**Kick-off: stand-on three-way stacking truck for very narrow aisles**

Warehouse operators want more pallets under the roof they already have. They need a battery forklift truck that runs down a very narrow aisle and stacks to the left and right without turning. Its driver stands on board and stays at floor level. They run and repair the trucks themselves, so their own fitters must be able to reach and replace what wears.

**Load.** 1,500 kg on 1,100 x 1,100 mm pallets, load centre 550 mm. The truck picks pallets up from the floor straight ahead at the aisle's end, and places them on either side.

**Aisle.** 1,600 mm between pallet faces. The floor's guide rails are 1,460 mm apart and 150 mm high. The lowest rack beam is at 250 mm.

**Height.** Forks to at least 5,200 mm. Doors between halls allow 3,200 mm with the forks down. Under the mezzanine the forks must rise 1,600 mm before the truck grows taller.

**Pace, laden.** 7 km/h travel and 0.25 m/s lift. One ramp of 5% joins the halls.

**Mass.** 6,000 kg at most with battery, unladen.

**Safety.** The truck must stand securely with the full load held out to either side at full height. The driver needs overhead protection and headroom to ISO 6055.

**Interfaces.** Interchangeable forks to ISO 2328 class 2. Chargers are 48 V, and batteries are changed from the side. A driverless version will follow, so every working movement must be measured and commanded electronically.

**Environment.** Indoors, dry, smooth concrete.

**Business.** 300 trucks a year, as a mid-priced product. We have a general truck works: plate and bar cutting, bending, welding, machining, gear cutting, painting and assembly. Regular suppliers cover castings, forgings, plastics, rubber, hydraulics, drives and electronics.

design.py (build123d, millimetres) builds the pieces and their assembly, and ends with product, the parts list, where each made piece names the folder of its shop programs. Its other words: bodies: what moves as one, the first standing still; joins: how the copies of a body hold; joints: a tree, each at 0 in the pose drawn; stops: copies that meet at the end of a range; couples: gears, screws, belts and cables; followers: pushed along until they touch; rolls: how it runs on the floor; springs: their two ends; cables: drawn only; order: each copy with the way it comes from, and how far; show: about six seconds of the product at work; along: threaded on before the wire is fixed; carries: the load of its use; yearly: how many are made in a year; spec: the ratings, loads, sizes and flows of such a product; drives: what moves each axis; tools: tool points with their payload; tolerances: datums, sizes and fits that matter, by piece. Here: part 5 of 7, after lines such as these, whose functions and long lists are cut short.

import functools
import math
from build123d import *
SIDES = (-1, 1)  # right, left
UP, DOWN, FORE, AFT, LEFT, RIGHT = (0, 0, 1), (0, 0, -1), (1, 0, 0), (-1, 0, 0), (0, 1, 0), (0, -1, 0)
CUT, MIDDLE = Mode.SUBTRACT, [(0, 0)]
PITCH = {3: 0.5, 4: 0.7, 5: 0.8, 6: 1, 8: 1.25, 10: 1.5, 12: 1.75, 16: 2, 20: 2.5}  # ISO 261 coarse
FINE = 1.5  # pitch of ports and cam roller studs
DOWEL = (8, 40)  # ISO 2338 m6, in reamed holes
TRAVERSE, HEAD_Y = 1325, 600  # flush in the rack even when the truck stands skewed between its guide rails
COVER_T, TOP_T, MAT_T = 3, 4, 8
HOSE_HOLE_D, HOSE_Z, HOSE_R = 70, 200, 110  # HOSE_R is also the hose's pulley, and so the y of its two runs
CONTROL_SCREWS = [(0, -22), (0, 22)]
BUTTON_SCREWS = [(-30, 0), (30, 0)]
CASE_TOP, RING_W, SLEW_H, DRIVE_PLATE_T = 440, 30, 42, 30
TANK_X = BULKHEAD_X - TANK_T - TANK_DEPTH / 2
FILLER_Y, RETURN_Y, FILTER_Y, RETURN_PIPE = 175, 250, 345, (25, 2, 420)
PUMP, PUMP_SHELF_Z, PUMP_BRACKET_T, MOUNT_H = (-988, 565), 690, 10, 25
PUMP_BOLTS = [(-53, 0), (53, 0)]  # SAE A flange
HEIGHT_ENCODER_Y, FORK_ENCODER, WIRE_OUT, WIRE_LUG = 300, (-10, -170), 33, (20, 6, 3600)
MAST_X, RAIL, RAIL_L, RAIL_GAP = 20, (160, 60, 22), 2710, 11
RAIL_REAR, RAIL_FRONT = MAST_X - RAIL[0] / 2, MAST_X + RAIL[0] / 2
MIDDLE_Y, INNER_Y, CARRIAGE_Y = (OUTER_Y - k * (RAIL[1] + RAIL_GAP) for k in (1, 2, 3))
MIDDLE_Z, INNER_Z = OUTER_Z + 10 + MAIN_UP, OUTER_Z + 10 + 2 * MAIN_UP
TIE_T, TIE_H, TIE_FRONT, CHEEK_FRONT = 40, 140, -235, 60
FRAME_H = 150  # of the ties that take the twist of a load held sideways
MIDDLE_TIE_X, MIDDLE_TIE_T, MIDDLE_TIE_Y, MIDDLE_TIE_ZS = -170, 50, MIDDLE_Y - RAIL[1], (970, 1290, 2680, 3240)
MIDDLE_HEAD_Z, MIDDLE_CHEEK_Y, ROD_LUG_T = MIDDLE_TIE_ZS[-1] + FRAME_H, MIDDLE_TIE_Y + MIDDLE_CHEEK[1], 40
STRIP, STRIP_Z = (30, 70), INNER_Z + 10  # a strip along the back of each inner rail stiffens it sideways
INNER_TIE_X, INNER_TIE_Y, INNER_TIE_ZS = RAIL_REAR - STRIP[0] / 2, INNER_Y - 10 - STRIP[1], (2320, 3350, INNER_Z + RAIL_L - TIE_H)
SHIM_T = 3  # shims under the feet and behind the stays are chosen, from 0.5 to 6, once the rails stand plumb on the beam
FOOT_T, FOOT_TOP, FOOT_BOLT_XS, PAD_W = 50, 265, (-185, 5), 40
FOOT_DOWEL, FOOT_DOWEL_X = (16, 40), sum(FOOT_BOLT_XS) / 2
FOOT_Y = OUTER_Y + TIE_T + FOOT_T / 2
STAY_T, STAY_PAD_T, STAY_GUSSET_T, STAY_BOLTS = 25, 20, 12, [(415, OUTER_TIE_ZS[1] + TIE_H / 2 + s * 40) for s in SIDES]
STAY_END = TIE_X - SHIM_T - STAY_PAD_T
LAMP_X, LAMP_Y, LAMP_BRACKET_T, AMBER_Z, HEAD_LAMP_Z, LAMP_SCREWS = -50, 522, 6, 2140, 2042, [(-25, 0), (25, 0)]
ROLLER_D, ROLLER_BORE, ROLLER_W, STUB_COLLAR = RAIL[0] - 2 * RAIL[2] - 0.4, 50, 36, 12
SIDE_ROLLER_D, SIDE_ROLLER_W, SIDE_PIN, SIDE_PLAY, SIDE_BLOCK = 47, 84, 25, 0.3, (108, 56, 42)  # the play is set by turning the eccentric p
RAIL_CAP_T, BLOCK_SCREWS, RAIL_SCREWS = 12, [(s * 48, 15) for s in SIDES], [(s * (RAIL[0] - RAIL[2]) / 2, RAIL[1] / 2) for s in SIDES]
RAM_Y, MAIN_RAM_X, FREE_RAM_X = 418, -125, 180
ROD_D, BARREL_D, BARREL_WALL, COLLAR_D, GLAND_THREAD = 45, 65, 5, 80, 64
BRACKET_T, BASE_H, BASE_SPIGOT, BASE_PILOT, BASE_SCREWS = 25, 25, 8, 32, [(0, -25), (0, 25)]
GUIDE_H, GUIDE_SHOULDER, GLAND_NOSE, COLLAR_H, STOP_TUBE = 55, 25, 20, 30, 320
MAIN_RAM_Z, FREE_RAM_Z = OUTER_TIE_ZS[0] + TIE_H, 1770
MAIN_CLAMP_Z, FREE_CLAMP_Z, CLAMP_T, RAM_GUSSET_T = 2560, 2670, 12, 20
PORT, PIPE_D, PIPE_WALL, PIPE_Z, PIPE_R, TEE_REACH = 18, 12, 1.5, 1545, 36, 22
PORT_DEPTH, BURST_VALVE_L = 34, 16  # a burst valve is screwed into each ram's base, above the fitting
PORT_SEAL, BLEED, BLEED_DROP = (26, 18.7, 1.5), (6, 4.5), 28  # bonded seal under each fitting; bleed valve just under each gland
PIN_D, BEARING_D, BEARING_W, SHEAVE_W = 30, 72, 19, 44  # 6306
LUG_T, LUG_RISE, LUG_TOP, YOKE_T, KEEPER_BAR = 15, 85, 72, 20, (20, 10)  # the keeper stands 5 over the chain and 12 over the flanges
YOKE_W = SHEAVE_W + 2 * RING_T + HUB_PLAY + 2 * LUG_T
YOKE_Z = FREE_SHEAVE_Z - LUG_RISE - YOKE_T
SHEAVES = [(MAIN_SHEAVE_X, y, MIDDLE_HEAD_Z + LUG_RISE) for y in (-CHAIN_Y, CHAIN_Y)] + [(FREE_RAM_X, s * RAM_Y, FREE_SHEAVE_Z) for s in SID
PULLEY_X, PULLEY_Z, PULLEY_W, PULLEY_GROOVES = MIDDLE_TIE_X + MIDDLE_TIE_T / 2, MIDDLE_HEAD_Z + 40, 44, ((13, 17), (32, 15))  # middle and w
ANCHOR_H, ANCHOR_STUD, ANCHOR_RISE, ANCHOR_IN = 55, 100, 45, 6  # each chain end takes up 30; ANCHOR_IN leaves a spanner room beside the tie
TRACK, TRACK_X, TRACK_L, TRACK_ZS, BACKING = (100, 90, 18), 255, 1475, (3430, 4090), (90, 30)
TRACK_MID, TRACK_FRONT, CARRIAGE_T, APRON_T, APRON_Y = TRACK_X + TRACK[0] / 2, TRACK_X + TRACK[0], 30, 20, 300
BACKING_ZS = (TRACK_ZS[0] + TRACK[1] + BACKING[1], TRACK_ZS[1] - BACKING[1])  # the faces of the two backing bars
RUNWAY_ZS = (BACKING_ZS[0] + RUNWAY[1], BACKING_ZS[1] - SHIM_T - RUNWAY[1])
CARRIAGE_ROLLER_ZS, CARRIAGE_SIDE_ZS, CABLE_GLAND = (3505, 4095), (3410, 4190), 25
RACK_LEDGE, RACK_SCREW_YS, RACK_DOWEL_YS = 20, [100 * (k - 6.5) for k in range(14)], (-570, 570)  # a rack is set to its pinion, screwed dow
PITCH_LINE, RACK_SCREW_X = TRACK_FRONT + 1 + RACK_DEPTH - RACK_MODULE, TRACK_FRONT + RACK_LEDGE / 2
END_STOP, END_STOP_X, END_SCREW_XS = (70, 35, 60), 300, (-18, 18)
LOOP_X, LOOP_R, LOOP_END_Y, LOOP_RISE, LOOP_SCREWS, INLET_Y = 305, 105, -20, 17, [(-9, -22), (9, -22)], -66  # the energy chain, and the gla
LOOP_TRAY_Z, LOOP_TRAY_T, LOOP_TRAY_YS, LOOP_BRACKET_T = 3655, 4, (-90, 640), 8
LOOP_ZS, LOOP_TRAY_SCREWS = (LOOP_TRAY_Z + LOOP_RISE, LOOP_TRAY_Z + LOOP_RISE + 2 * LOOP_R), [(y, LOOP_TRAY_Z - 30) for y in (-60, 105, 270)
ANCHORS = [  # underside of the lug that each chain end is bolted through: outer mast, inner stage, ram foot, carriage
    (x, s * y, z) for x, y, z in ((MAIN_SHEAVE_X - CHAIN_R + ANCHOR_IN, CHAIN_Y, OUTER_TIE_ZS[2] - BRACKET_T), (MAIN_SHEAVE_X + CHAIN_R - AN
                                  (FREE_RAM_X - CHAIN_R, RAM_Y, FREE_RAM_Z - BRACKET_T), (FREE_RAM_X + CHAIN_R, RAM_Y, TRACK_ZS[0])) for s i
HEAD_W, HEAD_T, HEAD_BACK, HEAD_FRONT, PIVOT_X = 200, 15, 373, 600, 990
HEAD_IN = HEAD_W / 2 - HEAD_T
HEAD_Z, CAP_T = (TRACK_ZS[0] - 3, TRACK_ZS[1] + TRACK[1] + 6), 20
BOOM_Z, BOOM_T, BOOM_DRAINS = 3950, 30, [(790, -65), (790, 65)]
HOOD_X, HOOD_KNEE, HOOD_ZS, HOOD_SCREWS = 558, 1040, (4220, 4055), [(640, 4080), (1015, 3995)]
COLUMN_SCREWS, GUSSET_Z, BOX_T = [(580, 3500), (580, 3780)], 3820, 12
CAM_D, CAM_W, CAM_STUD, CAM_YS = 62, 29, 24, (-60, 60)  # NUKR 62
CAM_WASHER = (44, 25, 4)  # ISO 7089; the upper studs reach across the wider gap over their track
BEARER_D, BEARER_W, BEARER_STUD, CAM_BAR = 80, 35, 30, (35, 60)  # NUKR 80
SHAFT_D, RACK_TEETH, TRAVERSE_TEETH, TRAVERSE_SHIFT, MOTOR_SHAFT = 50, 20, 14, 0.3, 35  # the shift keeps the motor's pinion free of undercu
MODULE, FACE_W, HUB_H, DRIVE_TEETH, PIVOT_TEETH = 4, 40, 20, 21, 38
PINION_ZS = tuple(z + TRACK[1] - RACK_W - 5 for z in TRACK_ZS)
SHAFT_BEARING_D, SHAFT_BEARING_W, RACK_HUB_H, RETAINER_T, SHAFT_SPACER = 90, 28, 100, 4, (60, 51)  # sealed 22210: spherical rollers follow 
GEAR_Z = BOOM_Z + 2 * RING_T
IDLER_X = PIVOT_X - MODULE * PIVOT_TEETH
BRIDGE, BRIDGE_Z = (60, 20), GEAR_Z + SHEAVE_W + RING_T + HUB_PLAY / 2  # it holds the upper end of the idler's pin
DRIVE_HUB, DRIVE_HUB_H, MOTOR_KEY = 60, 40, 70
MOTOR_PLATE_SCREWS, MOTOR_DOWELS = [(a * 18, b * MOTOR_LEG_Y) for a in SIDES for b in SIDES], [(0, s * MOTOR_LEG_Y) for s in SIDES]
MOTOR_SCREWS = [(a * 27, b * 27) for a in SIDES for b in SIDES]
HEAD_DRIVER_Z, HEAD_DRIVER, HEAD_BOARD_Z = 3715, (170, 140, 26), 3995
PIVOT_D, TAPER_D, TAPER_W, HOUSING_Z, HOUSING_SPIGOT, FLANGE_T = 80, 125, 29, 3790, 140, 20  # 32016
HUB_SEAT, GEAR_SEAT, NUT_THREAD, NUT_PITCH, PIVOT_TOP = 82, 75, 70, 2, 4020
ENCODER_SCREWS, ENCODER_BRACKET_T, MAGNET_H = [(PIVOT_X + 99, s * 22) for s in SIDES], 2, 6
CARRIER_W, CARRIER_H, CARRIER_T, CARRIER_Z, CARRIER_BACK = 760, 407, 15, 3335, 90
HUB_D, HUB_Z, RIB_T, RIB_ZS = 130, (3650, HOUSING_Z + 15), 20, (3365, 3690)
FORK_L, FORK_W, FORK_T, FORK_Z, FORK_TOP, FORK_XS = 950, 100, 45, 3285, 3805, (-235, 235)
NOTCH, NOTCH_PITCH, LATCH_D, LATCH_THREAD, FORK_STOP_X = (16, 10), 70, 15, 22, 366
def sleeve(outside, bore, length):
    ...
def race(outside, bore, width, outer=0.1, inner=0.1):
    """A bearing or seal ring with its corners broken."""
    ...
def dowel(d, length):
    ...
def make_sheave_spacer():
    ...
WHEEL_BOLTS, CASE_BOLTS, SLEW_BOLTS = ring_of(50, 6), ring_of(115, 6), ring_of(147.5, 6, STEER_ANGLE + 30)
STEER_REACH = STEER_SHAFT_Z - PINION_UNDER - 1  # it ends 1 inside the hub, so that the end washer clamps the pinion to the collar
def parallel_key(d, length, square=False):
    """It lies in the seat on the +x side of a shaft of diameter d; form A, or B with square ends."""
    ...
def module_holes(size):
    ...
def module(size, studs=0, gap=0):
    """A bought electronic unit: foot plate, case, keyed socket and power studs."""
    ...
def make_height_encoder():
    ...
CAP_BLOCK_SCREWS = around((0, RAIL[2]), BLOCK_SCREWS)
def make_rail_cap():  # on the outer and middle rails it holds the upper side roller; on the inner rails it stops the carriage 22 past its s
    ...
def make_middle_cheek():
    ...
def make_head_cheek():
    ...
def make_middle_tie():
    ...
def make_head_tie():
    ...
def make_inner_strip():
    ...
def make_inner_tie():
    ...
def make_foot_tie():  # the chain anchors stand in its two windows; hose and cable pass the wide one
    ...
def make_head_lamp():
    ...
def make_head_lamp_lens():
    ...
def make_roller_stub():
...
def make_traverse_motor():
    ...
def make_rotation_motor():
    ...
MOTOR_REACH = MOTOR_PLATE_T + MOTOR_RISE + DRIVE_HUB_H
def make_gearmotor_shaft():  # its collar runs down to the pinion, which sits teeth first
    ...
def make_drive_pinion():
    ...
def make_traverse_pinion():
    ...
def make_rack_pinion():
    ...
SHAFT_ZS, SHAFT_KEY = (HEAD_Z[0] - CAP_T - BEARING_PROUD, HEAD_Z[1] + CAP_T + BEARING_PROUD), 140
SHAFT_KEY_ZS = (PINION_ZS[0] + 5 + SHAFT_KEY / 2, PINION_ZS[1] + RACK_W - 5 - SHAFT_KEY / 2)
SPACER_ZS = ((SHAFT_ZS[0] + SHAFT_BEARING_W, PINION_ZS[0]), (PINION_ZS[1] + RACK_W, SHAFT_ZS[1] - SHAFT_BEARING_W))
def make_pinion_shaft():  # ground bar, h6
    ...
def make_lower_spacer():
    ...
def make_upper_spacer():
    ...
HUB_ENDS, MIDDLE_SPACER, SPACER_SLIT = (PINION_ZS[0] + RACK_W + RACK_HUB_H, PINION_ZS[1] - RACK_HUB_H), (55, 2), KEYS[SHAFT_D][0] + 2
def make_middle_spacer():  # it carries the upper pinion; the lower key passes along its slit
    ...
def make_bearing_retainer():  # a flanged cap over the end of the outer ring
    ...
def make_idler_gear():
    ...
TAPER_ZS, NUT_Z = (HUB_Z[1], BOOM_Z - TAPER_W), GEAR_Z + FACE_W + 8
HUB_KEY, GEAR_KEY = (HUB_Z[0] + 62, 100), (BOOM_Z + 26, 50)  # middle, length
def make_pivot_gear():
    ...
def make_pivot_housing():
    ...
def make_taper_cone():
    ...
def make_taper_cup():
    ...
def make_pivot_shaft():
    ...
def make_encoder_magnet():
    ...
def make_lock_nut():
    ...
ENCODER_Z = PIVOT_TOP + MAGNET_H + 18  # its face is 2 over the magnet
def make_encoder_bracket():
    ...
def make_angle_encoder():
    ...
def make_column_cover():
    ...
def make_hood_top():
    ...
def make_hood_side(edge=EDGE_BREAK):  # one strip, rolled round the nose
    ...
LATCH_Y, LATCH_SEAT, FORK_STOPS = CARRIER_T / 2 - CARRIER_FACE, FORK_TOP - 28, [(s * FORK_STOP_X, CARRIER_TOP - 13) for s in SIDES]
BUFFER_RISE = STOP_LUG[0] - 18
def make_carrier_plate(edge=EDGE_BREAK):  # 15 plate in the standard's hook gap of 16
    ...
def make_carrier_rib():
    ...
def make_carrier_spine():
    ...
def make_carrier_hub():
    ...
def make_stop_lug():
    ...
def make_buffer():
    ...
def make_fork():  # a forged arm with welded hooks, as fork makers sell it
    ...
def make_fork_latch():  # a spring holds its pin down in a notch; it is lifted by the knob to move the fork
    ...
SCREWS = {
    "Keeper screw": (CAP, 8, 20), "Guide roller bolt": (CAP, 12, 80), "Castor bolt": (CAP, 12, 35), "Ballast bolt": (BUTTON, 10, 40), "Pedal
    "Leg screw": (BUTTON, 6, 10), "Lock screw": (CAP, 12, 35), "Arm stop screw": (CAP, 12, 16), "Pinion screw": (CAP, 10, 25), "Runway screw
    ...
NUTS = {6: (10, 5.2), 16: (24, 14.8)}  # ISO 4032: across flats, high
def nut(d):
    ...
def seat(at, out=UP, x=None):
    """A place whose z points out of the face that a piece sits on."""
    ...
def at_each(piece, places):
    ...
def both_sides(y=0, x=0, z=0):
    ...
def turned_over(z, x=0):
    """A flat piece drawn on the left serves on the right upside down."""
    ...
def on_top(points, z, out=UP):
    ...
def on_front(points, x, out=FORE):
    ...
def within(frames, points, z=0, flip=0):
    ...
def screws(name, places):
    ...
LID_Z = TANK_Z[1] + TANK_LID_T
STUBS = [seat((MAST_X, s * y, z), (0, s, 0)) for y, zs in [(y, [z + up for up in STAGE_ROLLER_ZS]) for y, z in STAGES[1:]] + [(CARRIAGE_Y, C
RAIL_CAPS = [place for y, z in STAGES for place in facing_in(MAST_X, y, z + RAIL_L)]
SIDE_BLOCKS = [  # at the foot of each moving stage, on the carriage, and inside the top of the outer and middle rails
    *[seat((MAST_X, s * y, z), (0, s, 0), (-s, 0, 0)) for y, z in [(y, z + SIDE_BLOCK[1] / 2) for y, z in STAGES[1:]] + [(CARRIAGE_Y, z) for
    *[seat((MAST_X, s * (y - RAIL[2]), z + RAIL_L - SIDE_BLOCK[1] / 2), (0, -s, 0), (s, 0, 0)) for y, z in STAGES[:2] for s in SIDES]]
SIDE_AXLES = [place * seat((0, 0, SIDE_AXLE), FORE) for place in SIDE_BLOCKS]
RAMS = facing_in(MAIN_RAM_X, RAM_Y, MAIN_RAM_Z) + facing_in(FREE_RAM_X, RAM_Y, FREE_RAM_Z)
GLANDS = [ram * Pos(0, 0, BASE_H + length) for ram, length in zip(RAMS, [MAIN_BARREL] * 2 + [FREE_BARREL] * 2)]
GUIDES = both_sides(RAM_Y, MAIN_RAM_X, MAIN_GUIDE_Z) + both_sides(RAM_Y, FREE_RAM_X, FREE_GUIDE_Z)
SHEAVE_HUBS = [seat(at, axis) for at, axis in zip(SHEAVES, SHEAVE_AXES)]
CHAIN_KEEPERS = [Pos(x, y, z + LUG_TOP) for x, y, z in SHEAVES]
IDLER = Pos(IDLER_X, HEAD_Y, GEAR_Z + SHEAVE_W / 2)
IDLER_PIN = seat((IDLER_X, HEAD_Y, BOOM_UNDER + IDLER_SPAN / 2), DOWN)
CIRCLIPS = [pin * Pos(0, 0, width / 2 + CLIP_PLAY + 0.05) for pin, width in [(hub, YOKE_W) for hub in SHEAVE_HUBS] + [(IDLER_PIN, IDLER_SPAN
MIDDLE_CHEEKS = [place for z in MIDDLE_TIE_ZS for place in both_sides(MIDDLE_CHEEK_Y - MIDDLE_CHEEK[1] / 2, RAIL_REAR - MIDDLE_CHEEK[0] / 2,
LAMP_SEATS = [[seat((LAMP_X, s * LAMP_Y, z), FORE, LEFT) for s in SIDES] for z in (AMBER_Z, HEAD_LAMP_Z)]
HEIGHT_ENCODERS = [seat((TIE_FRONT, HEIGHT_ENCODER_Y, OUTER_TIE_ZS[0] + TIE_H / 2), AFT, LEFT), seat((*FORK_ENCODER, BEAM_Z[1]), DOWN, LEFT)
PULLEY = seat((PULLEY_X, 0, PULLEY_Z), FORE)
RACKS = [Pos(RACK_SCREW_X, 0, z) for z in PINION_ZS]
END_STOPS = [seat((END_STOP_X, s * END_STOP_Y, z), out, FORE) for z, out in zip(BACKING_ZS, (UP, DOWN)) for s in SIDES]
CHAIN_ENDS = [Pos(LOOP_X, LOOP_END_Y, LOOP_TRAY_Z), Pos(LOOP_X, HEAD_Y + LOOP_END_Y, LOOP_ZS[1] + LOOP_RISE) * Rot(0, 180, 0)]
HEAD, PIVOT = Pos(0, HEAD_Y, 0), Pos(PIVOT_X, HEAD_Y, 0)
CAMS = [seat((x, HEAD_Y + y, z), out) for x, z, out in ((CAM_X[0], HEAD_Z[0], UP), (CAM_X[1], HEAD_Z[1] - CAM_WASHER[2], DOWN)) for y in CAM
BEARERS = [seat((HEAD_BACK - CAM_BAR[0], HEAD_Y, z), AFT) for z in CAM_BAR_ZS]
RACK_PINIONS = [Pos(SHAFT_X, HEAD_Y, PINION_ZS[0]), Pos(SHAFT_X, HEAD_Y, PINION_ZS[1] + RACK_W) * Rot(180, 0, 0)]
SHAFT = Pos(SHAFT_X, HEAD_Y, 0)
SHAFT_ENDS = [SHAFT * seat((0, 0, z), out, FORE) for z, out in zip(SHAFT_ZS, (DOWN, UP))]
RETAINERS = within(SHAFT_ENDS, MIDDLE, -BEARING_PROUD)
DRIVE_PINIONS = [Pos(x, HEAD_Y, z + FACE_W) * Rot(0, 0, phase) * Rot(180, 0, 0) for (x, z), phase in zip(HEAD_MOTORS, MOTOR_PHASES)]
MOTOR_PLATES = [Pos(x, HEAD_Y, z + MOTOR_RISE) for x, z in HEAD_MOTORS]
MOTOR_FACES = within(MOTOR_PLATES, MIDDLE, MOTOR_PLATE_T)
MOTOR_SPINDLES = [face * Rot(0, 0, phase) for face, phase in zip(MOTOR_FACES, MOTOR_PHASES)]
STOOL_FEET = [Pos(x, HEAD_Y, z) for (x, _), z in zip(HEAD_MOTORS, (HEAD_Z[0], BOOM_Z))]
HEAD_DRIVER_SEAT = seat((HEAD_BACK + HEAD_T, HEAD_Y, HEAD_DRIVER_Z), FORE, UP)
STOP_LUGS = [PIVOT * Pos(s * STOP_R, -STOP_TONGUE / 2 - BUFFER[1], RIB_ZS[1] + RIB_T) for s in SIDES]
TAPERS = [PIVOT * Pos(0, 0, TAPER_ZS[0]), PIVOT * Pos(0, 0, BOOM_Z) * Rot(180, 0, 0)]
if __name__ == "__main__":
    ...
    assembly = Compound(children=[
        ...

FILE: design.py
        *at_each(make_head_lamp(), LAMP_SEATS[1]),  # Head lamp
        *at_each(make_head_lamp_lens(), LAMP_SEATS[1]),  # Head lamp lens
        *screws("Lamp screw", within(LAMP_SEATS[0] + LAMP_SEATS[1], LAMP_SCREWS, -LAMP_BRACKET_T, 180)),  # Lamp screw
        *at_each(make_ram_shelf(), turned_over(MAIN_RAM_Z - BRACKET_T / 2)),  # Ram shelf
        *at_each(make_main_ram_clamp(), turned_over(MAIN_CLAMP_Z)),  # Main ram clamp
        *screws("Mast foot bolt", on_top([(x, s * FOOT_Y) for s in SIDES for x in FOOT_BOLT_XS], FOOT_TOP)),  # Mast foot bolt
        *screws("Stay bolt", on_front([(s * y, z) for s in SIDES for y, z in STAY_BOLTS], STAY_END, AFT)),  # Stay bolt
        HEIGHT_ENCODERS[0] * make_height_encoder(),  # Height encoder-1
        HEIGHT_ENCODERS[1] * make_height_encoder(),  # Fork height encoder-1
        *screws("Encoder screw", within(HEIGHT_ENCODERS, BUTTON_SCREWS, -6, 180)),  # Encoder screw
        *at_each(make_middle_cheek(), MIDDLE_CHEEKS[:-2]),  # Middle cheek
        *at_each(make_head_cheek(), MIDDLE_CHEEKS[-2:]),  # Head cheek
        *at_each(make_middle_tie(), [Pos(MIDDLE_TIE_X, 0, z + FRAME_H / 2) for z in MIDDLE_TIE_ZS[:-1]]),  # Middle tie
        Pos(MIDDLE_TIE_X, 0, MIDDLE_TIE_ZS[-1]) * make_head_tie(),  # Head tie-1
        *at_each(make_rod_lug(), turned_over(MIDDLE_HEAD_Z + ROD_LUG_T / 2)),  # Rod lug
        *at_each(make_inner_strip(), both_sides(INNER_TIE_Y + STRIP[1] / 2, INNER_TIE_X, (STRIP_Z + INNER_Z + RAIL_L) / 2)),  # Inner strip
        *at_each(make_inner_tie(), [Pos(INNER_TIE_X, 0, z + TIE_H / 2) for z in INNER_TIE_ZS]),  # Inner tie
        Pos(INNER_TIE_X, 0, 0) * make_foot_tie(),  # Foot tie-1
        *at_each(make_ram_foot(), turned_over(FREE_RAM_Z - BRACKET_T / 2)),  # Ram foot
        *at_each(make_ram_gusset(), both_sides(INNER_Y - RAIL[1] / 2, RAIL_FRONT, FREE_RAM_Z - BRACKET_T)),  # Ram gusset
        *at_each(make_free_ram_clamp(), turned_over(FREE_CLAMP_Z)),  # Free ram clamp
        *at_each(make_frame_lug(), [Pos(*at) for at in ANCHORS[:2]]),  # Frame lug
        *at_each(make_anchor_lug(), [Pos(*at) * Rot(0, 0, 180) for at in ANCHORS[2:4]]),  # Anchor lug
        *at_each(make_chain_anchor(), [Pos(x, y, z + BRACKET_T + ANCHOR_RISE) for x, y, z in ANCHORS]),  # Chain anchor
        *at_each(nut(16), [Pos(x, y, z + up) * Rot(0, 0, 30) for up in (BRACKET_T, -NUTS[16][1]) for x, y, z in ANCHORS]),  # Anchor nut
        *at_each(make_roller_stub(), STUBS),  # Roller stub
        *at_each(make_mast_roller_race(), within(STUBS, MIDDLE, STUB_COLLAR)),  # Mast roller race
        *at_each(make_mast_roller(), within(STUBS, MIDDLE, STUB_COLLAR)),  # Mast roller
        *at_each(make_side_block(), SIDE_BLOCKS),  # Side block
        *at_each(make_side_roller(), SIDE_AXLES),  # Side roller
        *at_each(make_rail_cap(), RAIL_CAPS),  # Rail cap
        *screws("Rail cap screw", within(RAIL_CAPS, RAIL_SCREWS, RAIL_CAP_T)),  # Rail cap screw
        *screws("Side block screw", within(RAIL_CAPS[:4], CAP_BLOCK_SCREWS, RAIL_CAP_T)),  # Side block screw
        *at_each(make_sheave_lug(), [seat((x, y + s * (YOKE_W - LUG_T) / 2, z), RIGHT, FORE) for x, y, z in SHEAVES for s in SIDES]),  # Sheave lug
        *at_each(make_sheave(), SHEAVE_HUBS),  # Sheave
        *at_each(make_sheave_spacer(), within(SHEAVE_HUBS + [IDLER], MIDDLE, BEARING_W - SHEAVE_W / 2)),  # Sheave spacer
        *at_each(make_sheave_pin(), SHEAVE_HUBS),  # Sheave pin
        *at_each(make_circlip(), CIRCLIPS),  # Circlip
        *at_each(make_chain_keeper(), CHAIN_KEEPERS),  # Chain keeper
        *screws("Chain keeper screw", within(CHAIN_KEEPERS, LUG_SCREWS, KEEPER_BAR[1])),  # Chain keeper screw
        Pos(PULLEY_X, 0, PULLEY_Z) * make_pulley_lug(),  # Pulley lug-1
        Pos(PULLEY_X + (PULLEY_W - LUG_T) / 2, 0, PULLEY_Z + PULLEY_RIM + 3 + KEEPER_BAR[1] / 2) * make_hose_keeper(),  # Hose keeper-1
        PULLEY * make_hose_pulley_hub(),  # Hose pulley hub-1
        PULLEY * make_hose_pulley(),  # Hose pulley-1
        *screws("Pulley bolt", within([PULLEY], MIDDLE, -LUG_T, 180)),  # Pulley bolt

        *at_each(make_ram_base(), RAMS),  # Ram base
        *at_each(make_burst_valve(), within(RAMS, MIDDLE, PORT_DEPTH - BRACKET_T - BURST_VALVE_L - 2)),  # Burst valve
        *at_each(make_main_barrel(), within(RAMS[:2], MIDDLE, BASE_H)),  # Main barrel
        *at_each(make_free_barrel(), within(RAMS[2:], MIDDLE, BASE_H)),  # Free barrel
        *at_each(make_bleed_valve(), [gland * seat((0, -BARREL_D / 2, -BLEED_DROP), RIGHT) for gland in GLANDS]),  # Bleed valve
        *at_each(make_ram_collar(), GLANDS),  # Ram collar
        *at_each(make_gland(), GLANDS),  # Gland
        *at_each(make_o_ring(), within(GLANDS, MIDDLE, O_RING_Z)),  # Gland ring
        *at_each(make_back_up_ring(), within(GLANDS, MIDDLE, O_GROOVE_ZS[1] - BACK_UP_T)),  # Back-up ring
        *at_each(sleeve(ROD_D + 8, ROD_D - 1.3, SEAL_W - 0.2), within(GLANDS, MIDDLE, SEAL_Z + 0.1)),  # Rod seal
        *at_each(sleeve(ROD_D + 10.2, ROD_D - 1.5, WIPER_H), within(GLANDS, MIDDLE, COLLAR_H + GLAND_FLANGE - WIPER_H)),  # Wiper
        *at_each(make_ram_guide(), GUIDES),  # Ram guide
        *screws("Guide screw", within(GUIDES, MIDDLE, GUIDE_H - 15, 180)),  # Guide screw
        *at_each(make_stop_tube(), within(GUIDES[:2], MIDDLE, GUIDE_SHOULDER)),  # Stop tube
        *at_each(make_main_rod(), within(GUIDES[:2], MIDDLE, GUIDE_H)),  # Main rod
        *at_each(make_free_rod(), within(GUIDES[2:], MIDDLE, GUIDE_H)),  # Free rod
        *screws("Rod bolt", both_sides(RAM_Y, MAIN_RAM_X, MIDDLE_HEAD_Z + ROD_LUG_T)),  # Rod bolt
        *at_each(make_yoke_plate(), both_sides(RAM_Y, FREE_RAM_X, YOKE_Z)),  # Yoke plate
        *screws("Yoke bolt", both_sides(RAM_Y, FREE_RAM_X, YOKE_Z + YOKE_T)),  # Yoke bolt
        *screws("Ram screw", within(RAMS, BASE_SCREWS, -BRACKET_T, 180)),  # Ram screw
        *at_each(make_elbow(), [seat((MAIN_RAM_X, s * RAM_Y, MAIN_RAM_Z - PORT_DROP), DOWN, (s, 0, 0)) for s in SIDES]),  # Elbow
        *at_each(make_union(), within(RAMS[2:], MIDDLE, -PORT_DROP, 180) + [Pos(TANK_X, RETURN_Y, LID_Z + PORT_SEAL[2])]),  # Union
        *at_each(sleeve(*PORT_SEAL), within(RAMS, MIDDLE, -PORT_DROP) + [Pos(TANK_X, RETURN_Y, LID_Z)]),  # Port seal
        *at_each(make_tee(), [Pos(MAIN_RAM_X, 0, HOSE_Z), Pos(FREE_RAM_X, 0, PIPE_Z)]),  # Tee
        *at_each(make_main_pipe(), [seat((MAIN_RAM_X, s * PIPE_START, HOSE_Z), (0, s, 0)) for s in SIDES]),  # Main pipe
        *at_each(make_cross_pipe(), [Pos(FREE_RAM_X, 0, PIPE_Z) * Rot(0, 0, turn) for turn in (180, 0)]),  # Cross pipe

        Pos(APRON_X, 0, 0) * make_apron(),  # Apron-1
        *at_each(make_carriage_plate(), both_sides(CARRIAGE_Y - CARRIAGE_T / 2)),  # Carriage plate
        *at_each(make_track(), [seat((TRACK_MID, 0, TRACK_ZS[0] + TRACK[1]), LEFT, FORE), seat((TRACK_MID, 0, TRACK_ZS[1]), RIGHT, FORE)]),  # Track
        *at_each(make_backing_bar(), [Pos(0, 0, BACKING_ZS[0] - BACKING[1]), Pos(0, 0, BACKING_ZS[1])]),  # Backing bar
        *at_each(make_runway(), [Pos(0, 0, BACKING_ZS[0]), Pos(0, 0, RUNWAY_ZS[1])]),  # Runway
        *at_each(make_runway_shim(), [Pos(0, y, BACKING_ZS[1] - SHIM_T) for _, y in RUNWAY_SCREWS]),  # Runway shim
        *screws("Runway screw", on_top(RUNWAY_SCREWS, RUNWAY_ZS[0]) + on_top(RUNWAY_SCREWS, RUNWAY_ZS[1], DOWN)),  # Runway screw
        *at_each(make_rack_ledge(), RACKS),  # Rack ledge
        *at_each(make_rack(), [Pos(PITCH_LINE, 0, z) for z in PINION_ZS]),  # Rack
        *screws("Rack screw", within(RACKS, [(0, y) for y in RACK_SCREW_YS], -RACK_LEDGE, 180)),  # Rack screw
        *at_each(dowel(*DOWEL), within(RACKS, [(0, y) for y in RACK_DOWEL_YS], -RACK_LEDGE) + within(STOOL_FEET, MOTOR_DOWELS, -DOWEL[1] / 2)),  # Dowel
        *at_each(make_carriage_lug(), [Pos(*at) for at in ANCHORS[6:]]),  # Carriage lug
        *at_each(make_end_stop(), END_STOPS),  # End stop
        *screws("End stop screw", within(END_STOPS, [(x, 0) for x in END_SCREW_XS], END_STOP[2])),  # End stop screw
        Pos(FORK_ENCODER[0] + WIRE_OUT, FORK_ENCODER[1], WIRE_LUG[2]) * make_wire_lug(),  # Wire lug-1
        Pos(0, 0, 0) * make_chain_tray(),  # Chain tray-1
        *screws("Tray screw", on_front(LOOP_TRAY_SCREWS, TRACK_X + LOOP_TRAY_T)),  # Tray screw
        *at_each(make_chain_end(), CHAIN_ENDS),  # Chain end
        *screws("Chain end screw", within(CHAIN_ENDS, LOOP_SCREWS, 3)),  # Chain end screw

        HEAD * Pos(HEAD_BACK, 0, 0) * make_head_back(),  # Head back-1
        *at_each(make_head_side(), [HEAD * place for place in both_sides(HEAD_IN + HEAD_T / 2)]),  # Head side
        *at_each(make_head_rib(), [HEAD * Pos(0, 0, z) for z in HEAD_RIB_ZS]),  # Head rib
        HEAD * Pos(0, 0, HEAD_Z[0] - CAP_T) * make_head_bottom(),  # Head bottom-1
        HEAD * Pos(0, 0, HEAD_Z[1]) * make_head_top(),  # Head top-1
        *at_each(make_cam_bar(), [HEAD * Pos(HEAD_BACK - CAM_BAR[0] / 2, 0, z) for z in CAM_BAR_ZS]),  # Cam bar
        HEAD * Pos(0, 0, BOOM_Z) * make_boom_floor(),  # Boom floor-1
        *at_each(make_boom_gusset(), [HEAD * place for place in both_sides(HEAD_IN + HEAD_T / 2)]),  # Boom gusset
        HEAD * Pos(HEAD_FRONT + BOX_T / 2, 0, (GUSSET_Z + BOOM_UNDER) / 2) * make_box_back(),  # Box back-1
        HEAD * Pos(0, 0, GUSSET_Z) * make_box_bottom(),  # Box bottom-1
        HEAD * Pos(BOX_FRONT, 0, 0) * make_swing_stop(),  # Swing stop-1
        HEAD * Pos(IDLER_X, 0, BRIDGE_Z) * make_idler_bridge(),  # Idler bridge-1
        HEAD * Pos(0, 0, LOOP_ZS[1] + LOOP_RISE) * make_chain_bracket(),  # Chain bracket-1
        *at_each(make_cam_stud(), CAMS),  # Cam stud
        *at_each(sleeve(*CAM_WASHER), within(CAMS[2:], MIDDLE, -CAM_WASHER[2])),  # Cam washer
        *at_each(make_cam_roller(), CAMS),  # Cam roller
        *at_each(make_bearer_stud(), BEARERS),  # Bearer stud
        *at_each(make_bearer_roller(), BEARERS),  # Bearer roller
        HEAD_DRIVER_SEAT * module(HEAD_DRIVER, gap=46),  # Head driver-1
        *screws("Driver screw", within([HEAD_DRIVER_SEAT], module_holes(HEAD_DRIVER), 6)),  # Driver screw
        *at_each(make_cable_gland(), [seat((APRON_X, INLET_Y, LOOP_ZS[0]), AFT, LEFT), seat((HEAD_BACK + HEAD_T, HEAD_Y + INLET_Y, LOOP_ZS[1]), FORE, UP)]),  # Cable gland
        SHAFT * make_pinion_shaft(),  # Pinion shaft-1
        *at_each(make_rack_pinion(), RACK_PINIONS),  # Rack pinion
        *at_each(parallel_key(SHAFT_D, SHAFT_KEY), [SHAFT * Pos(0, 0, z) for z in SHAFT_KEY_ZS]),  # Shaft key
        SHAFT * Pos(0, 0, SPACER_ZS[0][0]) * make_lower_spacer(),  # Lower spacer-1
        SHAFT * Pos(0, 0, SPACER_ZS[1][0]) * make_upper_spacer(),  # Upper spacer-1
        SHAFT * Pos(0, 0, HUB_ENDS[0]) * make_middle_spacer(),  # Middle spacer-1

        *at_each(race(62.6, SHAFT_D - 0.01, SHAFT_BEARING_W, inner=1), within(SHAFT_ENDS, MIDDLE, -SHAFT_BEARING_W)),  # Shaft inner ring
        *at_each(race(SHAFT_BEARING_D, 62.7, SHAFT_BEARING_W, outer=1), within(SHAFT_ENDS, MIDDLE, -SHAFT_BEARING_W)),  # Shaft outer ring
        *at_each(make_bearing_retainer(), RETAINERS),  # Bearing retainer
        *screws("Retainer screw", within(RETAINERS, RETAINER_SCREWS, RETAINER_T)),  # Retainer screw
        *at_each(make_motor_plate(), MOTOR_PLATES),  # Motor plate
        *at_each(make_traverse_leg(), within(MOTOR_PLATES[:1], MOTOR_DOWELS)),  # Traverse leg
        *at_each(make_rotation_leg(), within(MOTOR_PLATES[1:], MOTOR_DOWELS)),  # Rotation leg
        MOTOR_FACES[0] * make_traverse_motor(),  # Traverse motor-1
        MOTOR_SPINDLES[0] * make_gearmotor_shaft(),  # Traverse motor shaft-1
        MOTOR_FACES[1] * make_rotation_motor(),  # Rotation motor-1
        MOTOR_SPINDLES[1] * make_gearmotor_shaft(),  # Rotation motor shaft-1
        DRIVE_PINIONS[0] * make_traverse_pinion(),  # Traverse pinion-1
        DRIVE_PINIONS[1] * make_drive_pinion(),  # Drive pinion-1
        *at_each(parallel_key(MOTOR_SHAFT, MOTOR_KEY), within(MOTOR_SPINDLES, MIDDLE, MOTOR_KEY / 2 + 4 - MOTOR_REACH)),  # Motor key
        *screws("Gearmotor screw", within(MOTOR_PLATES, MOTOR_SCREWS, 0, 180)),  # Gearmotor screw
        *screws("Traverse stool screw", within(MOTOR_FACES[:1], MOTOR_PLATE_SCREWS)),  # Traverse stool screw
        *screws("Rotation stool screw", within(MOTOR_FACES[1:], MOTOR_PLATE_SCREWS)),  # Rotation stool screw
        IDLER * Rot(0, 0, 180 / PIVOT_TEETH) * make_idler_gear(),  # Idler gear-1
        IDLER_PIN * make_idler_pin(),  # Idler pin-1
        PIVOT * make_pivot_housing(),  # Pivot housing-1
        *screws("Housing bolt", within([PIVOT], HOUSING_BOLTS, BOOM_UNDER - FLANGE_T, 180)),  # Housing bolt
        *at_each(make_taper_cup(), TAPERS),  # Taper cup
        *at_each(make_taper_cone(), TAPERS),  # Taper cone
        PIVOT * Pos(0, 0, HOUSING_Z + 1) * sleeve(TAPER_D, 99.2, 12),  # Pivot seal-1
        PIVOT * make_pivot_shaft(),  # Pivot shaft-1
        PIVOT * Pos(0, 0, GEAR_Z) * make_pivot_gear(),  # Pivot gear-1
        *at_each(parallel_key(GEAR_SEAT, GEAR_KEY[1], square=True), [PIVOT * Pos(0, 0, GEAR_KEY[0]) * Rot(0, 0, turn) for turn in (0, 180)]),  # Gear key
        PIVOT * Pos(0, 0, HUB_KEY[0]) * parallel_key(HUB_SEAT, HUB_KEY[1]),  # Hub key-1
        PIVOT * Pos(0, 0, NUT_Z) * make_lock_nut(),  # Lock nut-1
        PIVOT * Pos(0, 0, PIVOT_TOP) * make_encoder_magnet(),  # Encoder magnet-1
        HEAD * make_encoder_bracket(),  # Encoder bracket-1
        *screws("Bracket screw", within([HEAD], ENCODER_SCREWS, BOOM_Z + ENCODER_BRACKET_T)),  # Bracket screw
        PIVOT * Pos(0, 0, ENCODER_Z) * make_angle_encoder(),  # Angle encoder-1
        *screws("Angle encoder screw", within([PIVOT], CONTROL_SCREWS, ENCODER_Z + ENCODER_BRACKET_T)),  # Angle encoder screw
        HEAD * make_column_cover(),  # Column cover-1
        *screws("Column screw", [seat((x, HEAD_Y + s * (HEAD_W / 2 + COVER_T), z), (0, s, 0)) for s in SIDES for x, z in COLUMN_SCREWS]),  # Column screw
        HEAD * make_hood_top(),  # Hood top-1
        HEAD * make_hood_side(),  # Hood side-1
        *screws("Hood screw", [seat((x, HEAD_Y + s * (HEAD_W / 2 + COVER_T), z), (0, s, 0)) for s in SIDES for x, z in HOOD_SCREWS]),  # Hood screw

        PIVOT * make_carrier_hub(),  # Carrier hub-1
        PIVOT * Pos(0, -CARRIER_BACK, 0) * make_carrier_plate(),  # Carrier plate-1
        *at_each(make_carrier_rib(), [PIVOT * Pos(0, 0, z) for z in RIB_ZS]),  # Carrier rib
        *at_each(make_carrier_spine(), [PIVOT * Pos(s * (HUB_D + RIB_T) / 2, 0, 0) for s in SIDES]),  # Carrier spine
        *at_each(make_stop_lug(), STOP_LUGS),  # Stop lug
        *at_each(make_buffer(), [lug * seat((0, 0, BUFFER_RISE), LEFT) for lug in STOP_LUGS]),  # Buffer
        *at_each(make_fork(), [PIVOT * Pos(x, 0, 0) for x in FORK_XS]),  # Fork
        *at_each(make_fork_latch(), [PIVOT * Pos(x, LATCH_Y, FORK_TOP) for x in FORK_XS]),  # Fork latch
        *screws("Fork stop screw", [PIVOT * seat((x, -CARRIER_BACK, z), LEFT) for x, z in FORK_STOPS]),  # Fork stop screw
    ])


# ---------------------------------------------------------------- what each piece is

WHITE, BLACK, RED, STEEL, ZINC = "#f1f1f3 paint", "#1b1918 paint", "#e21f2d paint", "steel", "zinc steel"
S235, S355, C45, CRMO, IRON = "mild steel S235", "structural steel S355", "steel C45", "alloy steel 42CrMo4", "ductile iron"
MADE = [
    (S355, WHITE, "Mast beam, Right leg, Left leg, Leg deck, Skid, Front bar, Mast pad, Post pad, Stay, Stay gusset, Stay pad, Drive ledge, Castor lug"),
    (S235, WHITE, "Front tray, Rear tray, Front wall, Bulkhead, Partition, Right wall, Left wall, Bumper, Floor, Battery shelf, Control shelf, Battery door, Rear door, Vent panel, Top cover"),
    (S235, BLACK, "Ballast, Tank back, Tank shell, Tank bottom, Tank lid, Pump bracket, Cable duct, Hose guard, Lamp bracket, Chain keeper, Hose keeper, Wire lug, Chain tray, Chain bracket, "
                  "Column cover, Bearing retainer"),
    (S355, BLACK, "Bogie plate, Castor arm, Castor pad, Castor ear, Post foot, Post, Post gusset, Roof hoop, Roof bar, Roof slat, Side slat"),
    (S355, BLACK, "Drive plate, Mast rail, Rail cap, Outer cheek, Upper cheek, Top cheek, Left top cheek, Bottom tie, Stay tie, Outer tie, Tie corner, Frame lug, Mast foot, Lower doubler, Upper doubler, Ram shelf, "
                  "Main ram clamp, Middle cheek, Head cheek, Middle tie, Head tie, Rod lug, Inner strip, Inner tie, Foot tie, Ram foot, "
                  "Ram gusset, Free ram clamp, Anchor lug, Sheave lug, Pulley lug, Yoke plate, Ram base, Main barrel, Free barrel, Ram collar, Apron, Carriage plate, Track, Backing bar, Rack ledge, Carriage lug, End stop, "
                  "Head back, Head side, Head rib, Head bottom, Head top, Cam bar, Boom floor, Boom gusset, Box back, Box bottom, Swing stop, Idler bridge, Traverse leg, Rotation leg, Motor plate, Carrier hub, Carrier rib, Carrier spine, Stop lug"),
    (S355, "#3a3d42 paint", "Carrier plate"),
    (S355, STEEL, "Roller stub, Stop tube"),
    (S235, STEEL, "Return pipe"),
    (S235, RED, "Hood top, Hood side"),
    (S235, ZINC, "Axle keeper, Wheel spacer, Sheave spacer, Thrust ring, Lower spacer, Middle spacer, Upper spacer, End washer, Main pipe, Cross pipe, Encoder bracket, Foot shim, Stay shim, Runway shim"),
    ("wear steel 450 HB", STEEL, "Runway"),
    (C45, STEEL, "Sheave, Ring gear"),
    (C45, BLACK, "Pivot housing"),
    (CRMO, BLACK, "Rack"),
    (CRMO, STEEL, "Load axle, Bogie pin, Sheave pin, Idler pin, Castor pin, Steering pinion, Drive pinion, Traverse pinion, Rack pinion, Idler gear, Pivot gear, Pivot shaft, Pinion shaft"),
    ("hardened shaft steel", "chrome", "Main rod, Free rod"),
    (IRON, "blackened steel", "Gland, Ram guide"),
    ("aluminium 5052-H32", "aluminium", "Heat sink plate"),
    ("ABS", "black plastic", "Console"),
    ("foam", "black rubber", "Hip pad"),
    ("rubber NR", "black rubber", "Floor mat, Desk mat"),
    ("FR4", "green plastic", "IO board")]


def threads(d, points, z0, z1, male=False, pitch=None):
    return [{"male": male, "d": d, "pitch": pitch or PITCH[d], "from": [*p, z0], "to": [*p, z1]} for p in points]


def unit(name, **parts):
    """The parts of one bought unit: (finish, grams) or (finish, grams, threads); _ stands for a space."""
    return {part.replace("_", " "): {"bought": name, "finish": finish, "grams": grams, **({"threads": more[0]} if more else {})} for part, (finish, grams, *more) in parts.items()}


def seal(name, grams):
    return {"bought": name, "material": "rubber NBR", "finish": "black rubber", "grams": grams}


PORT_THREAD = threads(PORT, MIDDLE, 0, -12, True, FINE)
PIECES = {
    **{name: {"folder": name.lower().replace(" ", "_"), "material": material, "finish": finish} for material, finish, names in MADE for name in names.split(", ")},
    **{name: {"bought": f"{standard} M{d}x{length}"} for name, (standard, d, length) in SCREWS.items()},
    "Hinge nut": {"bought": "ISO4032 M6"}, "Anchor nut": {"bought": "ISO4032 M16"}, "Cam washer": {"bought": "ISO7089 M24"}, "Dowel": {"bought": "ISO2338 %dx%d" % DOWEL}, "Mast dowel": {"bought": "ISO2338 %dx%d" % FOOT_DOWEL},
    **unit("wing screw DIN 316 M8 x 16", Door_bolt=("blackened steel", 22, threads(8, MIDDLE, 0, -16, True))),
    **unit("ball bearing 6306-2RS, 30 x 72 x 19", Bearing_inner_ring=(STEEL, 120), Bearing_outer_ring=(STEEL, 230)),
    "Gland ring": {"bought": "ORING 50x3", "material": "rubber NBR"}, "Rod seal": seal("rod lip seal 45 x 53 x 6, 250 bar", 5), "Wiper": seal("rod wiper seal 45 x 55 x 7", 8), "Pivot seal": seal("shaft seal 100 x 125 x 12", 70),
    "Grommet": seal("cable grommet for a hole of 50 in sheet of 3", 8), "Cable bush": seal("cable grommet for a hole of 20 in plate of 15", 4), "Shelf bush": seal("cable grommet for a hole of 20 in plate of 8", 3),
    **unit("bonded seal M18, 18.7 x 26 x 1.5, steel washer with NBR lip", Port_seal=(ZINC, 3)),
    **unit("bleed valve M6 with sealing thread, 250 bar", Bleed_valve=(ZINC, 5, threads(BLEED[0], MIDDLE, 0, -BLEED[1], True))),
    "Back-up ring": {"bought": "cut back-up ring 50.2 x 55 x 1.4", "material": "PTFE", "finish": "white plastic", "grams": 1.2, "flexible": True},
    **unit("screw-in hose-burst valve M18 x 1.5, 350 bar, set to shut at 22 L/min", Burst_valve=(STEEL, 22, threads(PORT, MIDDLE, BURST_VALVE_L, 0, True, FINE))),
    "Circlip": {"bought": "circlip DIN 471 30 x 1.5", "material": "spring steel", "finish": "blackened steel", "grams": 3.3, "flexible": True},
    **unit("Vulkollan load wheel 150 x 170, 2900 kg, bored for 6306 bearings", Load_wheel=("#b5762f plastic", 10500)),
    **unit("guide roller 80 x 50, polyurethane, on ball bearings", Guide_roller_stud=(ZINC, 350), Guide_roller=("#77705a plastic", 700)),
    **unit("heavy swivel castor 125 x 100, Vulkollan, 1500 kg, 160 high", Castor_plate=(ZINC, 2600), Castor_fork=(ZINC, 2800), Castor_wheel=("#b5762f plastic", 4300)),
    **unit("die spring ISO 10243 red 50 x 102, 232 N/mm, free length 102", Castor_spring=("#b3261e paint", 620)),
    **unit("steel-backed PTFE plain bush 30 x 34 x 20", Arm_bush=(STEEL, 31)), **unit("rest button DIN 6321 A 25 x 10, tool steel, hardened and ground", Rest_button=(STEEL, 47)),
    **unit("hydraulic lock cylinder 40 kN, stroke 10, self-contained, with return spring and 24 V 0.5 A seat valve: locked when off", Castor_lock=(ZINC, 4200), Lock_plunger=("chrome", 650)),
    **unit("presence pedal switch 24 V, two channels", Pedal=("black plastic", 900)),
    **unit("inductive proximity switch 24 V on a foot, side-looking, 15 mm range", Down_switch=("black plastic", 250)),
    **unit("slewing bearing 200 x 320 x 42, four-point, sealed", Slewing_outer_ring=(STEEL, 7000, threads(10, SLEW_BOLTS, SLEW_H, SLEW_H - 26)), Slewing_inner_ring=(STEEL, 7200)),
    **unit("helical and bevel drive gearbox 20:1, 1200 N m, oil filled", Gear_case=("#2b2b2d paint", 27000, threads(10, CASE_BOLTS, CASE_TOP, CASE_TOP - 26)), Input_pinion=(STEEL, 500), Layshaft=(STEEL, 3500),
           Wheel_shaft=(STEEL, 7000, threads(12, WHEEL_BOLTS, -40, -22))),
    **unit("polyurethane drive wheel 380 x 165 on an iron centre", Drive_wheel=("#b5762f plastic", 32000)),
    **unit("AC traction motor 48 V 5 kW, 24 N m rated, 66 peak, with 24 V spring brake and 64-pulse encoder", Traction_motor=(BLACK, 32000), Traction_bell=("aluminium", 2500), Traction_brake=(ZINC, 6000), Traction_rotor=(STEEL, 15000)),
    **unit("steering motor 48 V 1 kW with planetary gearbox 32:1, 120 N m, long neck on taper bearings for 6.5 kN, with absolute encoder", Steering_motor=("aluminium", 12500),
           Steering_shaft=(STEEL, 800, threads(10, MIDDLE, -STEER_REACH, 24 - STEER_REACH))),
    **unit("parallel key DIN 6885 A 8 x 7 x 50", Steering_key=(STEEL, 21)), **unit("parallel key DIN 6885 A 10 x 8 x 70", Motor_key=(STEEL, 43)), **unit("parallel key DIN 6885 A 14 x 9 x 140", Shaft_key=(STEEL, 135)),
    **unit("parallel key DIN 6885 B 20 x 12 x 50", Gear_key=(STEEL, 94)), **unit("parallel key DIN 6885 A 22 x 14 x 100", Hub_key=(STEEL, 230)),
    **unit("tank-top suction filter 60 L/min", Oil_filter=("aluminium", 1400)),
    **unit("filler and breather cap M18 x 1.5", Filler_cap=("#d81e1e plastic", 60, threads(PORT, MIDDLE, 0, -10, True, FINE))),
    **unit("vibration mount 34 x 25, M8", Rubber_mount=("black rubber", 50, threads(8, MIDDLE, 0, -10, True) + threads(8, MIDDLE, MOUNT_H, MOUNT_H - 12))),
    **unit("AC pump motor 48 V 11 kW at 15% duty, 1900 rpm", Pump_motor=(BLACK, 42000, threads(10, PUMP_BOLTS, 0, 22)), Pump_bell=("aluminium", 2200)),
    **unit("gear pump 16 ml/rev, 250 bar, SAE A flange", Gear_pump=("aluminium", 3600)),
    **unit("lift valve block: relief 220 bar, check, 24 V holding and proportional lowering valves, load sensor", Valve_block=(ZINC, 6500)),
    **unit("double AC inverter 48 V 450 A for traction and pump, with pre-charge from the key line, CAN", Inverter=("#4a4d52 plastic", 7500)),
    **unit("steering controller 48 V 45 A, CAN", Steering_controller=("#4a4d52 plastic", 1100)),
    **unit("DC converter 48 V to 24 V 20 A", Converter=("aluminium", 1300)),
    **unit("main contactor 48 V 400 A, 24 V coil", Contactor=("black plastic", 900)),
    **unit("fuse block 48 V: 355 A main, 15 A converter", Main_fuse=("black plastic", 300)),
    **unit("fuse and terminal block 48 V: 50 A steering, 50 A head, through terminals for 24 V and CAN", Branch_fuses=("black plastic", 250)),
    **unit("vehicle controller 24 V with two-channel stop monitor and enable contact, CAN", Vehicle_controller=("#4a4d52 plastic", 1000)),
    **unit("two-axis tilt sensor 24 V with gyro, CAN", Tilt_sensor=("black plastic", 150)),
    **unit("two-axis servo driver 48 V 2 x 40 A, with enable contact, CAN", Head_driver=("aluminium", 800)),
    **unit("steel spacer 12 x 6.6 x 22", Duct_spacer=(ZINC, 14)), **unit("steel spacer 30 x 13.5 x 38", Battery_spacer=(ZINC, 170)),
    **unit("battery roller track 50 x 38 x 1240, 13 steel rollers, 1000 kg", Roller_bed=(ZINC, 5200)),
    **unit("electric horn 24 V 1.5 A", Horn=("black plastic", 250)),
    **unit("nylon spacer 6 x 3.2 x 8", Board_spacer=("white plastic", 0.2)),
    **unit("fan 120 x 25 with finger guards, 24 V 5 W", Fan=("black plastic", 180)),
    **unit("battery plug pair 350 A, keyed for 48 V", Battery_plug=("#2456a8 plastic", 600)),
    **unit("lead-acid traction battery 48 V 420 Ah, 24 cells in a steel box, with single-point watering", Battery_box=(BLACK, 75000), Battery_cells=("#6d6863 plastic", 590000)),
    **unit("steel butt hinge 56 x 90", Wall_leaf=(WHITE, 80), Door_leaf=(WHITE, 70)),
    **unit("control lever, Hall sensor 5 V, spring centred", Lever_base=("black plastic", 90, threads(4, CONTROL_SCREWS, 0, -12)), Travel_lever=("black plastic", 25), Finger_lever=("black plastic", 12)),
    **unit("emergency stop button 24 V 10 A, two break contacts", Stop_button=("#d81e1e plastic", 120, threads(4, BUTTON_SCREWS, 0, -12))),
    **unit("key switch 48 V 15 A", Key_switch=("black plastic", 90, threads(4, CONTROL_SCREWS, 0, -12))),
    **unit("push button 24 V 5 A, momentary", Horn_button=("black plastic", 60, threads(4, CONTROL_SCREWS, 0, -12))),
    **unit("display 24 V, CAN", Display=("black plastic", 220, threads(4, BUTTON_SCREWS, 0, 12))),
    **unit("steering input sensor 24 V with friction", Steering_sensor=("aluminium", 500, threads(5, BUTTON_SCREWS, 0, -12)), Steering_spindle=(STEEL, 110)),
    **unit("steering wheel 232 with knob", Steering_wheel=("black plastic", 600)),
    **unit("amber LED flasher lamp 24 V 5 W", Amber_lamp=("#f07d14 plastic", 200, threads(6, LAMP_SCREWS, 0, 18))),
    **unit("LED head lamp 24 V 15 W", Head_lamp=("black plastic", 450, threads(6, LAMP_SCREWS, 0, 18)), Head_lamp_lens=("#f4f6f8 plastic", 50)),
    **unit("draw-wire encoder 2.5 m, 24 V, CAN", Height_encoder=("aluminium", 500)), **unit("draw-wire encoder 6 m, 24 V, CAN", Fork_height_encoder=("black plastic", 600)),
    **unit("two-groove hose pulley 242 x 44, polyamide, on a sealed bearing hub tapped M16", Hose_pulley=("black plastic", 1100), Hose_pulley_hub=(ZINC, 380, threads(16, MIDDLE, 0, PULLEY_W))),
    **unit("end bracket of an energy chain 30 x 28, bend radius 105", Chain_end=("black plastic", 15)),
    **unit("anchor bolt M16 for leaf chain BL644", Chain_anchor=(ZINC, 450, threads(16, MIDDLE, 0, -ANCHOR_STUD, True))),
    **unit("mast roller bearing 50 x 115.6 x 36, sealed", Mast_roller_race=(STEEL, 720), Mast_roller=(STEEL, 1550)),
    **unit("mast side roller 47 x 84 on three rows of needles, 75 kN static, with eccentric pin, in a weldable steel block", Side_roller=(STEEL, 800),
           Side_block=(STEEL, 1000, [{"male": False, "d": 6, "pitch": 1, "from": [x, SIDE_BLOCK[1] / 2, z], "to": [x, SIDE_BLOCK[1] / 2 - 14, z]} for x, z in BLOCK_SCREWS])),
    **unit("hydraulic elbow with swivel stud M18 x 1.5, for 12 mm pipe", Elbow=(ZINC, 230, PORT_THREAD)),
    **unit("hydraulic union M18 x 1.5, for 12 mm pipe", Union=(ZINC, 80, PORT_THREAD)),
    **unit("hydraulic tee for 12 mm pipe", Tee=(ZINC, 120)),
    **unit("cam roller 62 x 29 as NUKR 62, with a short stud M24 x 1.5", Cam_stud=(STEEL, 260, threads(CAM_STUD, MIDDLE, 0, 1 - CAM_STUD, True, FINE)), Cam_roller=(STEEL, 480)),
    **unit("cam roller 80 x 35 as NUKR 80, with a short stud M30 x 1.5", Bearer_stud=(STEEL, 480, threads(BEARER_STUD, MIDDLE, 0, 1 - BEARER_STUD, True, FINE)), Bearer_roller=(STEEL, 1000)),
    **unit("sealed spherical roller bearing 22210-2RS, 50 x 90 x 28, 108 kN static", Shaft_inner_ring=(STEEL, 230), Shaft_outer_ring=(STEEL, 470)),
    **unit("brass cable gland M25 x 1.5 with long thread, for cable of 11 to 17", Cable_gland=("nickel", 65, threads(CABLE_GLAND, MIDDLE, 0, -15, True, FINE))),
    **unit("servo motor 48 V 1 kW with planetary gearbox 63:1, 180 N m, with 24 V spring brake and absolute encoder", Traverse_motor=(BLACK, 8500, threads(8, MOTOR_SCREWS, 0, 16)), Traverse_motor_shaft=(STEEL, 1200)),
    **unit("servo motor 48 V 0.4 kW with right-angle gearbox 500:1, 450 N m, with 24 V spring brake and encoder", Rotation_motor=("#5b6066 paint", 9500, threads(8, MOTOR_SCREWS, 0, 16)), Rotation_motor_shaft=(STEEL, 1200)),
    **unit("taper roller bearing 32016", Taper_cup=(STEEL, 450), Taper_cone=(STEEL, 820)),
    **unit("self-locking bearing nut M70 x 2, KM14 size, with friction ring", Lock_nut=("blackened steel", 240, threads(NUT_THREAD, MIDDLE, 0, 12, pitch=NUT_PITCH))),
    **unit("magnetic absolute encoder 24 V, 14 bit, CAN", Angle_encoder=("aluminium", 80, threads(4, CONTROL_SCREWS, 0, -10))),
    **unit("diametric encoder magnet in a stainless screw M8", Encoder_magnet=(STEEL, 15, threads(8, MIDDLE, 0, -10, True))),
    **unit("polyurethane buffer 30 x 12, M8", Buffer=("black rubber", 25, threads(8, MIDDLE, 0, -10, True))),
    **unit("forged fork arm ISO 2330, 100 x 45 x 950, hooks to ISO 2328 class 2, tapped for its latch",
           Fork=(RED, 50000, threads(LATCH_THREAD, [(0, LATCH_Y)], FORK_TOP, LATCH_SEAT - 2, pitch=FINE))),
    **unit("spring-loaded index plunger M22 x 1.5 with a pin of 15", Fork_latch=(ZINC, 160, threads(LATCH_THREAD, MIDDLE, 0, LATCH_SEAT - FORK_TOP, True, FINE))),
}
for name, planned in {
        "Ram collar": threads(GLAND_THREAD, MIDDLE, 0, COLLAR_H, pitch=GLAND_PITCH), "Gland": threads(GLAND_THREAD, MIDDLE, 4, COLLAR_H - 5, True, GLAND_PITCH)}.items():
    PIECES[name]["threads"] = planned


# ---------------------------------------------------------------- bodies and joints

def n(name, first=1, last=None):
    """Copies by number: n("Skid", 4) is all four, n("Skid", 3, 4) the last two."""
    return [f"{name}-{k}" for k in (range(1, first + 1) if last is None else range(first, last + 1))]


def one(names):
    return [f"{name}-1" for name in names.split(", ")]


def hub_parts(k, pin_side):
    """What belongs to the pin, or to the wheel, of the k-th hub on two ball bearings."""
    pair = (2 * k - 1, 2 * k)
    return n("Bearing inner ring", *pair) + n("Thrust ring", *pair) if pin_side else n("Bearing outer ring", *pair)


def pin_parts(k):
    return [f"Circlip-{k}", f"Sheave spacer-{k}"] + hub_parts(4 + k, True)


def sheave_parts(k):
    return pin_parts(k) + n("Sheave lug", 2 * k - 1, 2 * k) + [f"Sheave pin-{k}", f"Chain keeper-{k}"] + n("Chain keeper screw", 2 * k - 1, 2 * k)


def stub_parts(first, last):
    return n("Roller stub", first, last) + n("Mast roller race", first, last)


def anchor_parts(first, last):
    return n("Chain anchor", first, last) + n("Anchor nut", first, last) + n("Anchor nut", 8 + first, 8 + last)


def barrel_parts(first, last):
    return [c for name in ("Ram base", "Burst valve", "Ram collar", "Gland", "Gland ring", "Back-up ring", "Rod seal", "Wiper", "Bleed valve", "Port seal") for c in n(name, first, last)]


BODIES = {
    "frame": one("Mast beam"),
    "drive unit": one("Slewing inner ring, Ring gear, Gear case, Traction motor, Traction bell, Traction brake") + n("Gear case bolt", 6),
    "drive wheel": one("Wheel shaft, Drive wheel") + n("Wheel bolt", 6),
    "layshaft": one("Layshaft"),
    "traction rotor": one("Traction rotor, Input pinion"),
    "steering pinion": one("Steering shaft, Steering pinion, Steering key, Set screw, End washer, Pinion screw"),
    "castor arm": one("Castor arm, Castor pad, Rest button, Castor plate, Arm stop screw") + n("Castor ear", 2) + n("Arm bush", 2) + n("Castor bolt", 4) + n("Thrust ring", 24, 25),
    "castor lock": one("Lock plunger"),
    "castor fork": one("Castor fork"),
    "castor wheel": one("Castor wheel"),
    **{f"bogie {k}": [c for j in (2 * k - 1, 2 * k) for c in [f"Bogie plate-{j}", f"Load axle-{j}", f"Wheel spacer-{j}", f"Thrust ring-{18 + j}"] + hub_parts(j, True)] for k in (1, 2)},
    **{f"load wheel {k}": [f"Load wheel-{k}"] + hub_parts(k, False) for k in range(1, 5)},
    **{f"guide roller {k}": [f"Guide roller-{k}"] for k in range(1, 5)},
    "steering wheel": one("Steering spindle, Steering wheel"),
    "travel lever": one("Travel lever"), "lift lever": ["Finger lever-1"], "traverse lever": ["Finger lever-2"], "rotate lever": ["Finger lever-3"],
    "middle stage": n("Mast rail", 3, 4) + n("Middle cheek", 6) + n("Head cheek", 2) + n("Middle tie", 3) + n("Rod lug", 2) + stub_parts(1, 4) + sheave_parts(1) + sheave_parts(2) + one("Head tie, Pulley lug, Hose keeper, Hose pulley hub, Pulley bolt")
    + n("Side block", 2) + n("Side block", 11, 12) + n("Rail cap", 3, 4) + n("Rail cap screw", 5, 8) + n("Side block screw", 5, 8) + n("Main rod", 2) + n("Ram guide", 2) + n("Guide screw", 2) + n("Stop tube", 2) + n("Rod bolt", 2),
    "inner stage": n("Mast rail", 5, 6) + n("Inner strip", 2) + n("Inner tie", 3) + one("Foot tie") + n("Ram foot", 2) + n("Ram gusset", 2) + n("Free ram clamp", 2) + n("Anchor lug", 2) + anchor_parts(3, 6) + stub_parts(5, 8)
    + n("Side block", 3, 4) + n("Rail cap", 5, 6) + n("Rail cap screw", 9, 12) + n("Free barrel", 2) + barrel_parts(3, 4) + n("Ram screw", 5, 8) + n("Union", 2) + n("Cross pipe", 2) + ["Tee-2"],
    **{f"free ram {k}": [f"Free rod-{k}", f"Ram guide-{k + 2}", f"Guide screw-{k + 2}", f"Yoke plate-{k}", f"Yoke bolt-{k}"] + sheave_parts(k + 2) for k in (1, 2)},
    **{f"sheave {k}": [f"Sheave-{k}"] + hub_parts(4 + k, False) for k in range(1, 5)},
    "hose pulley": one("Hose pulley"),
    **{f"mast roller {k}": [f"Mast roller-{k}"] for k in range(1, 13)},
    **{f"side roller {k}": [f"Side roller-{k}"] for k in range(1, 13)},
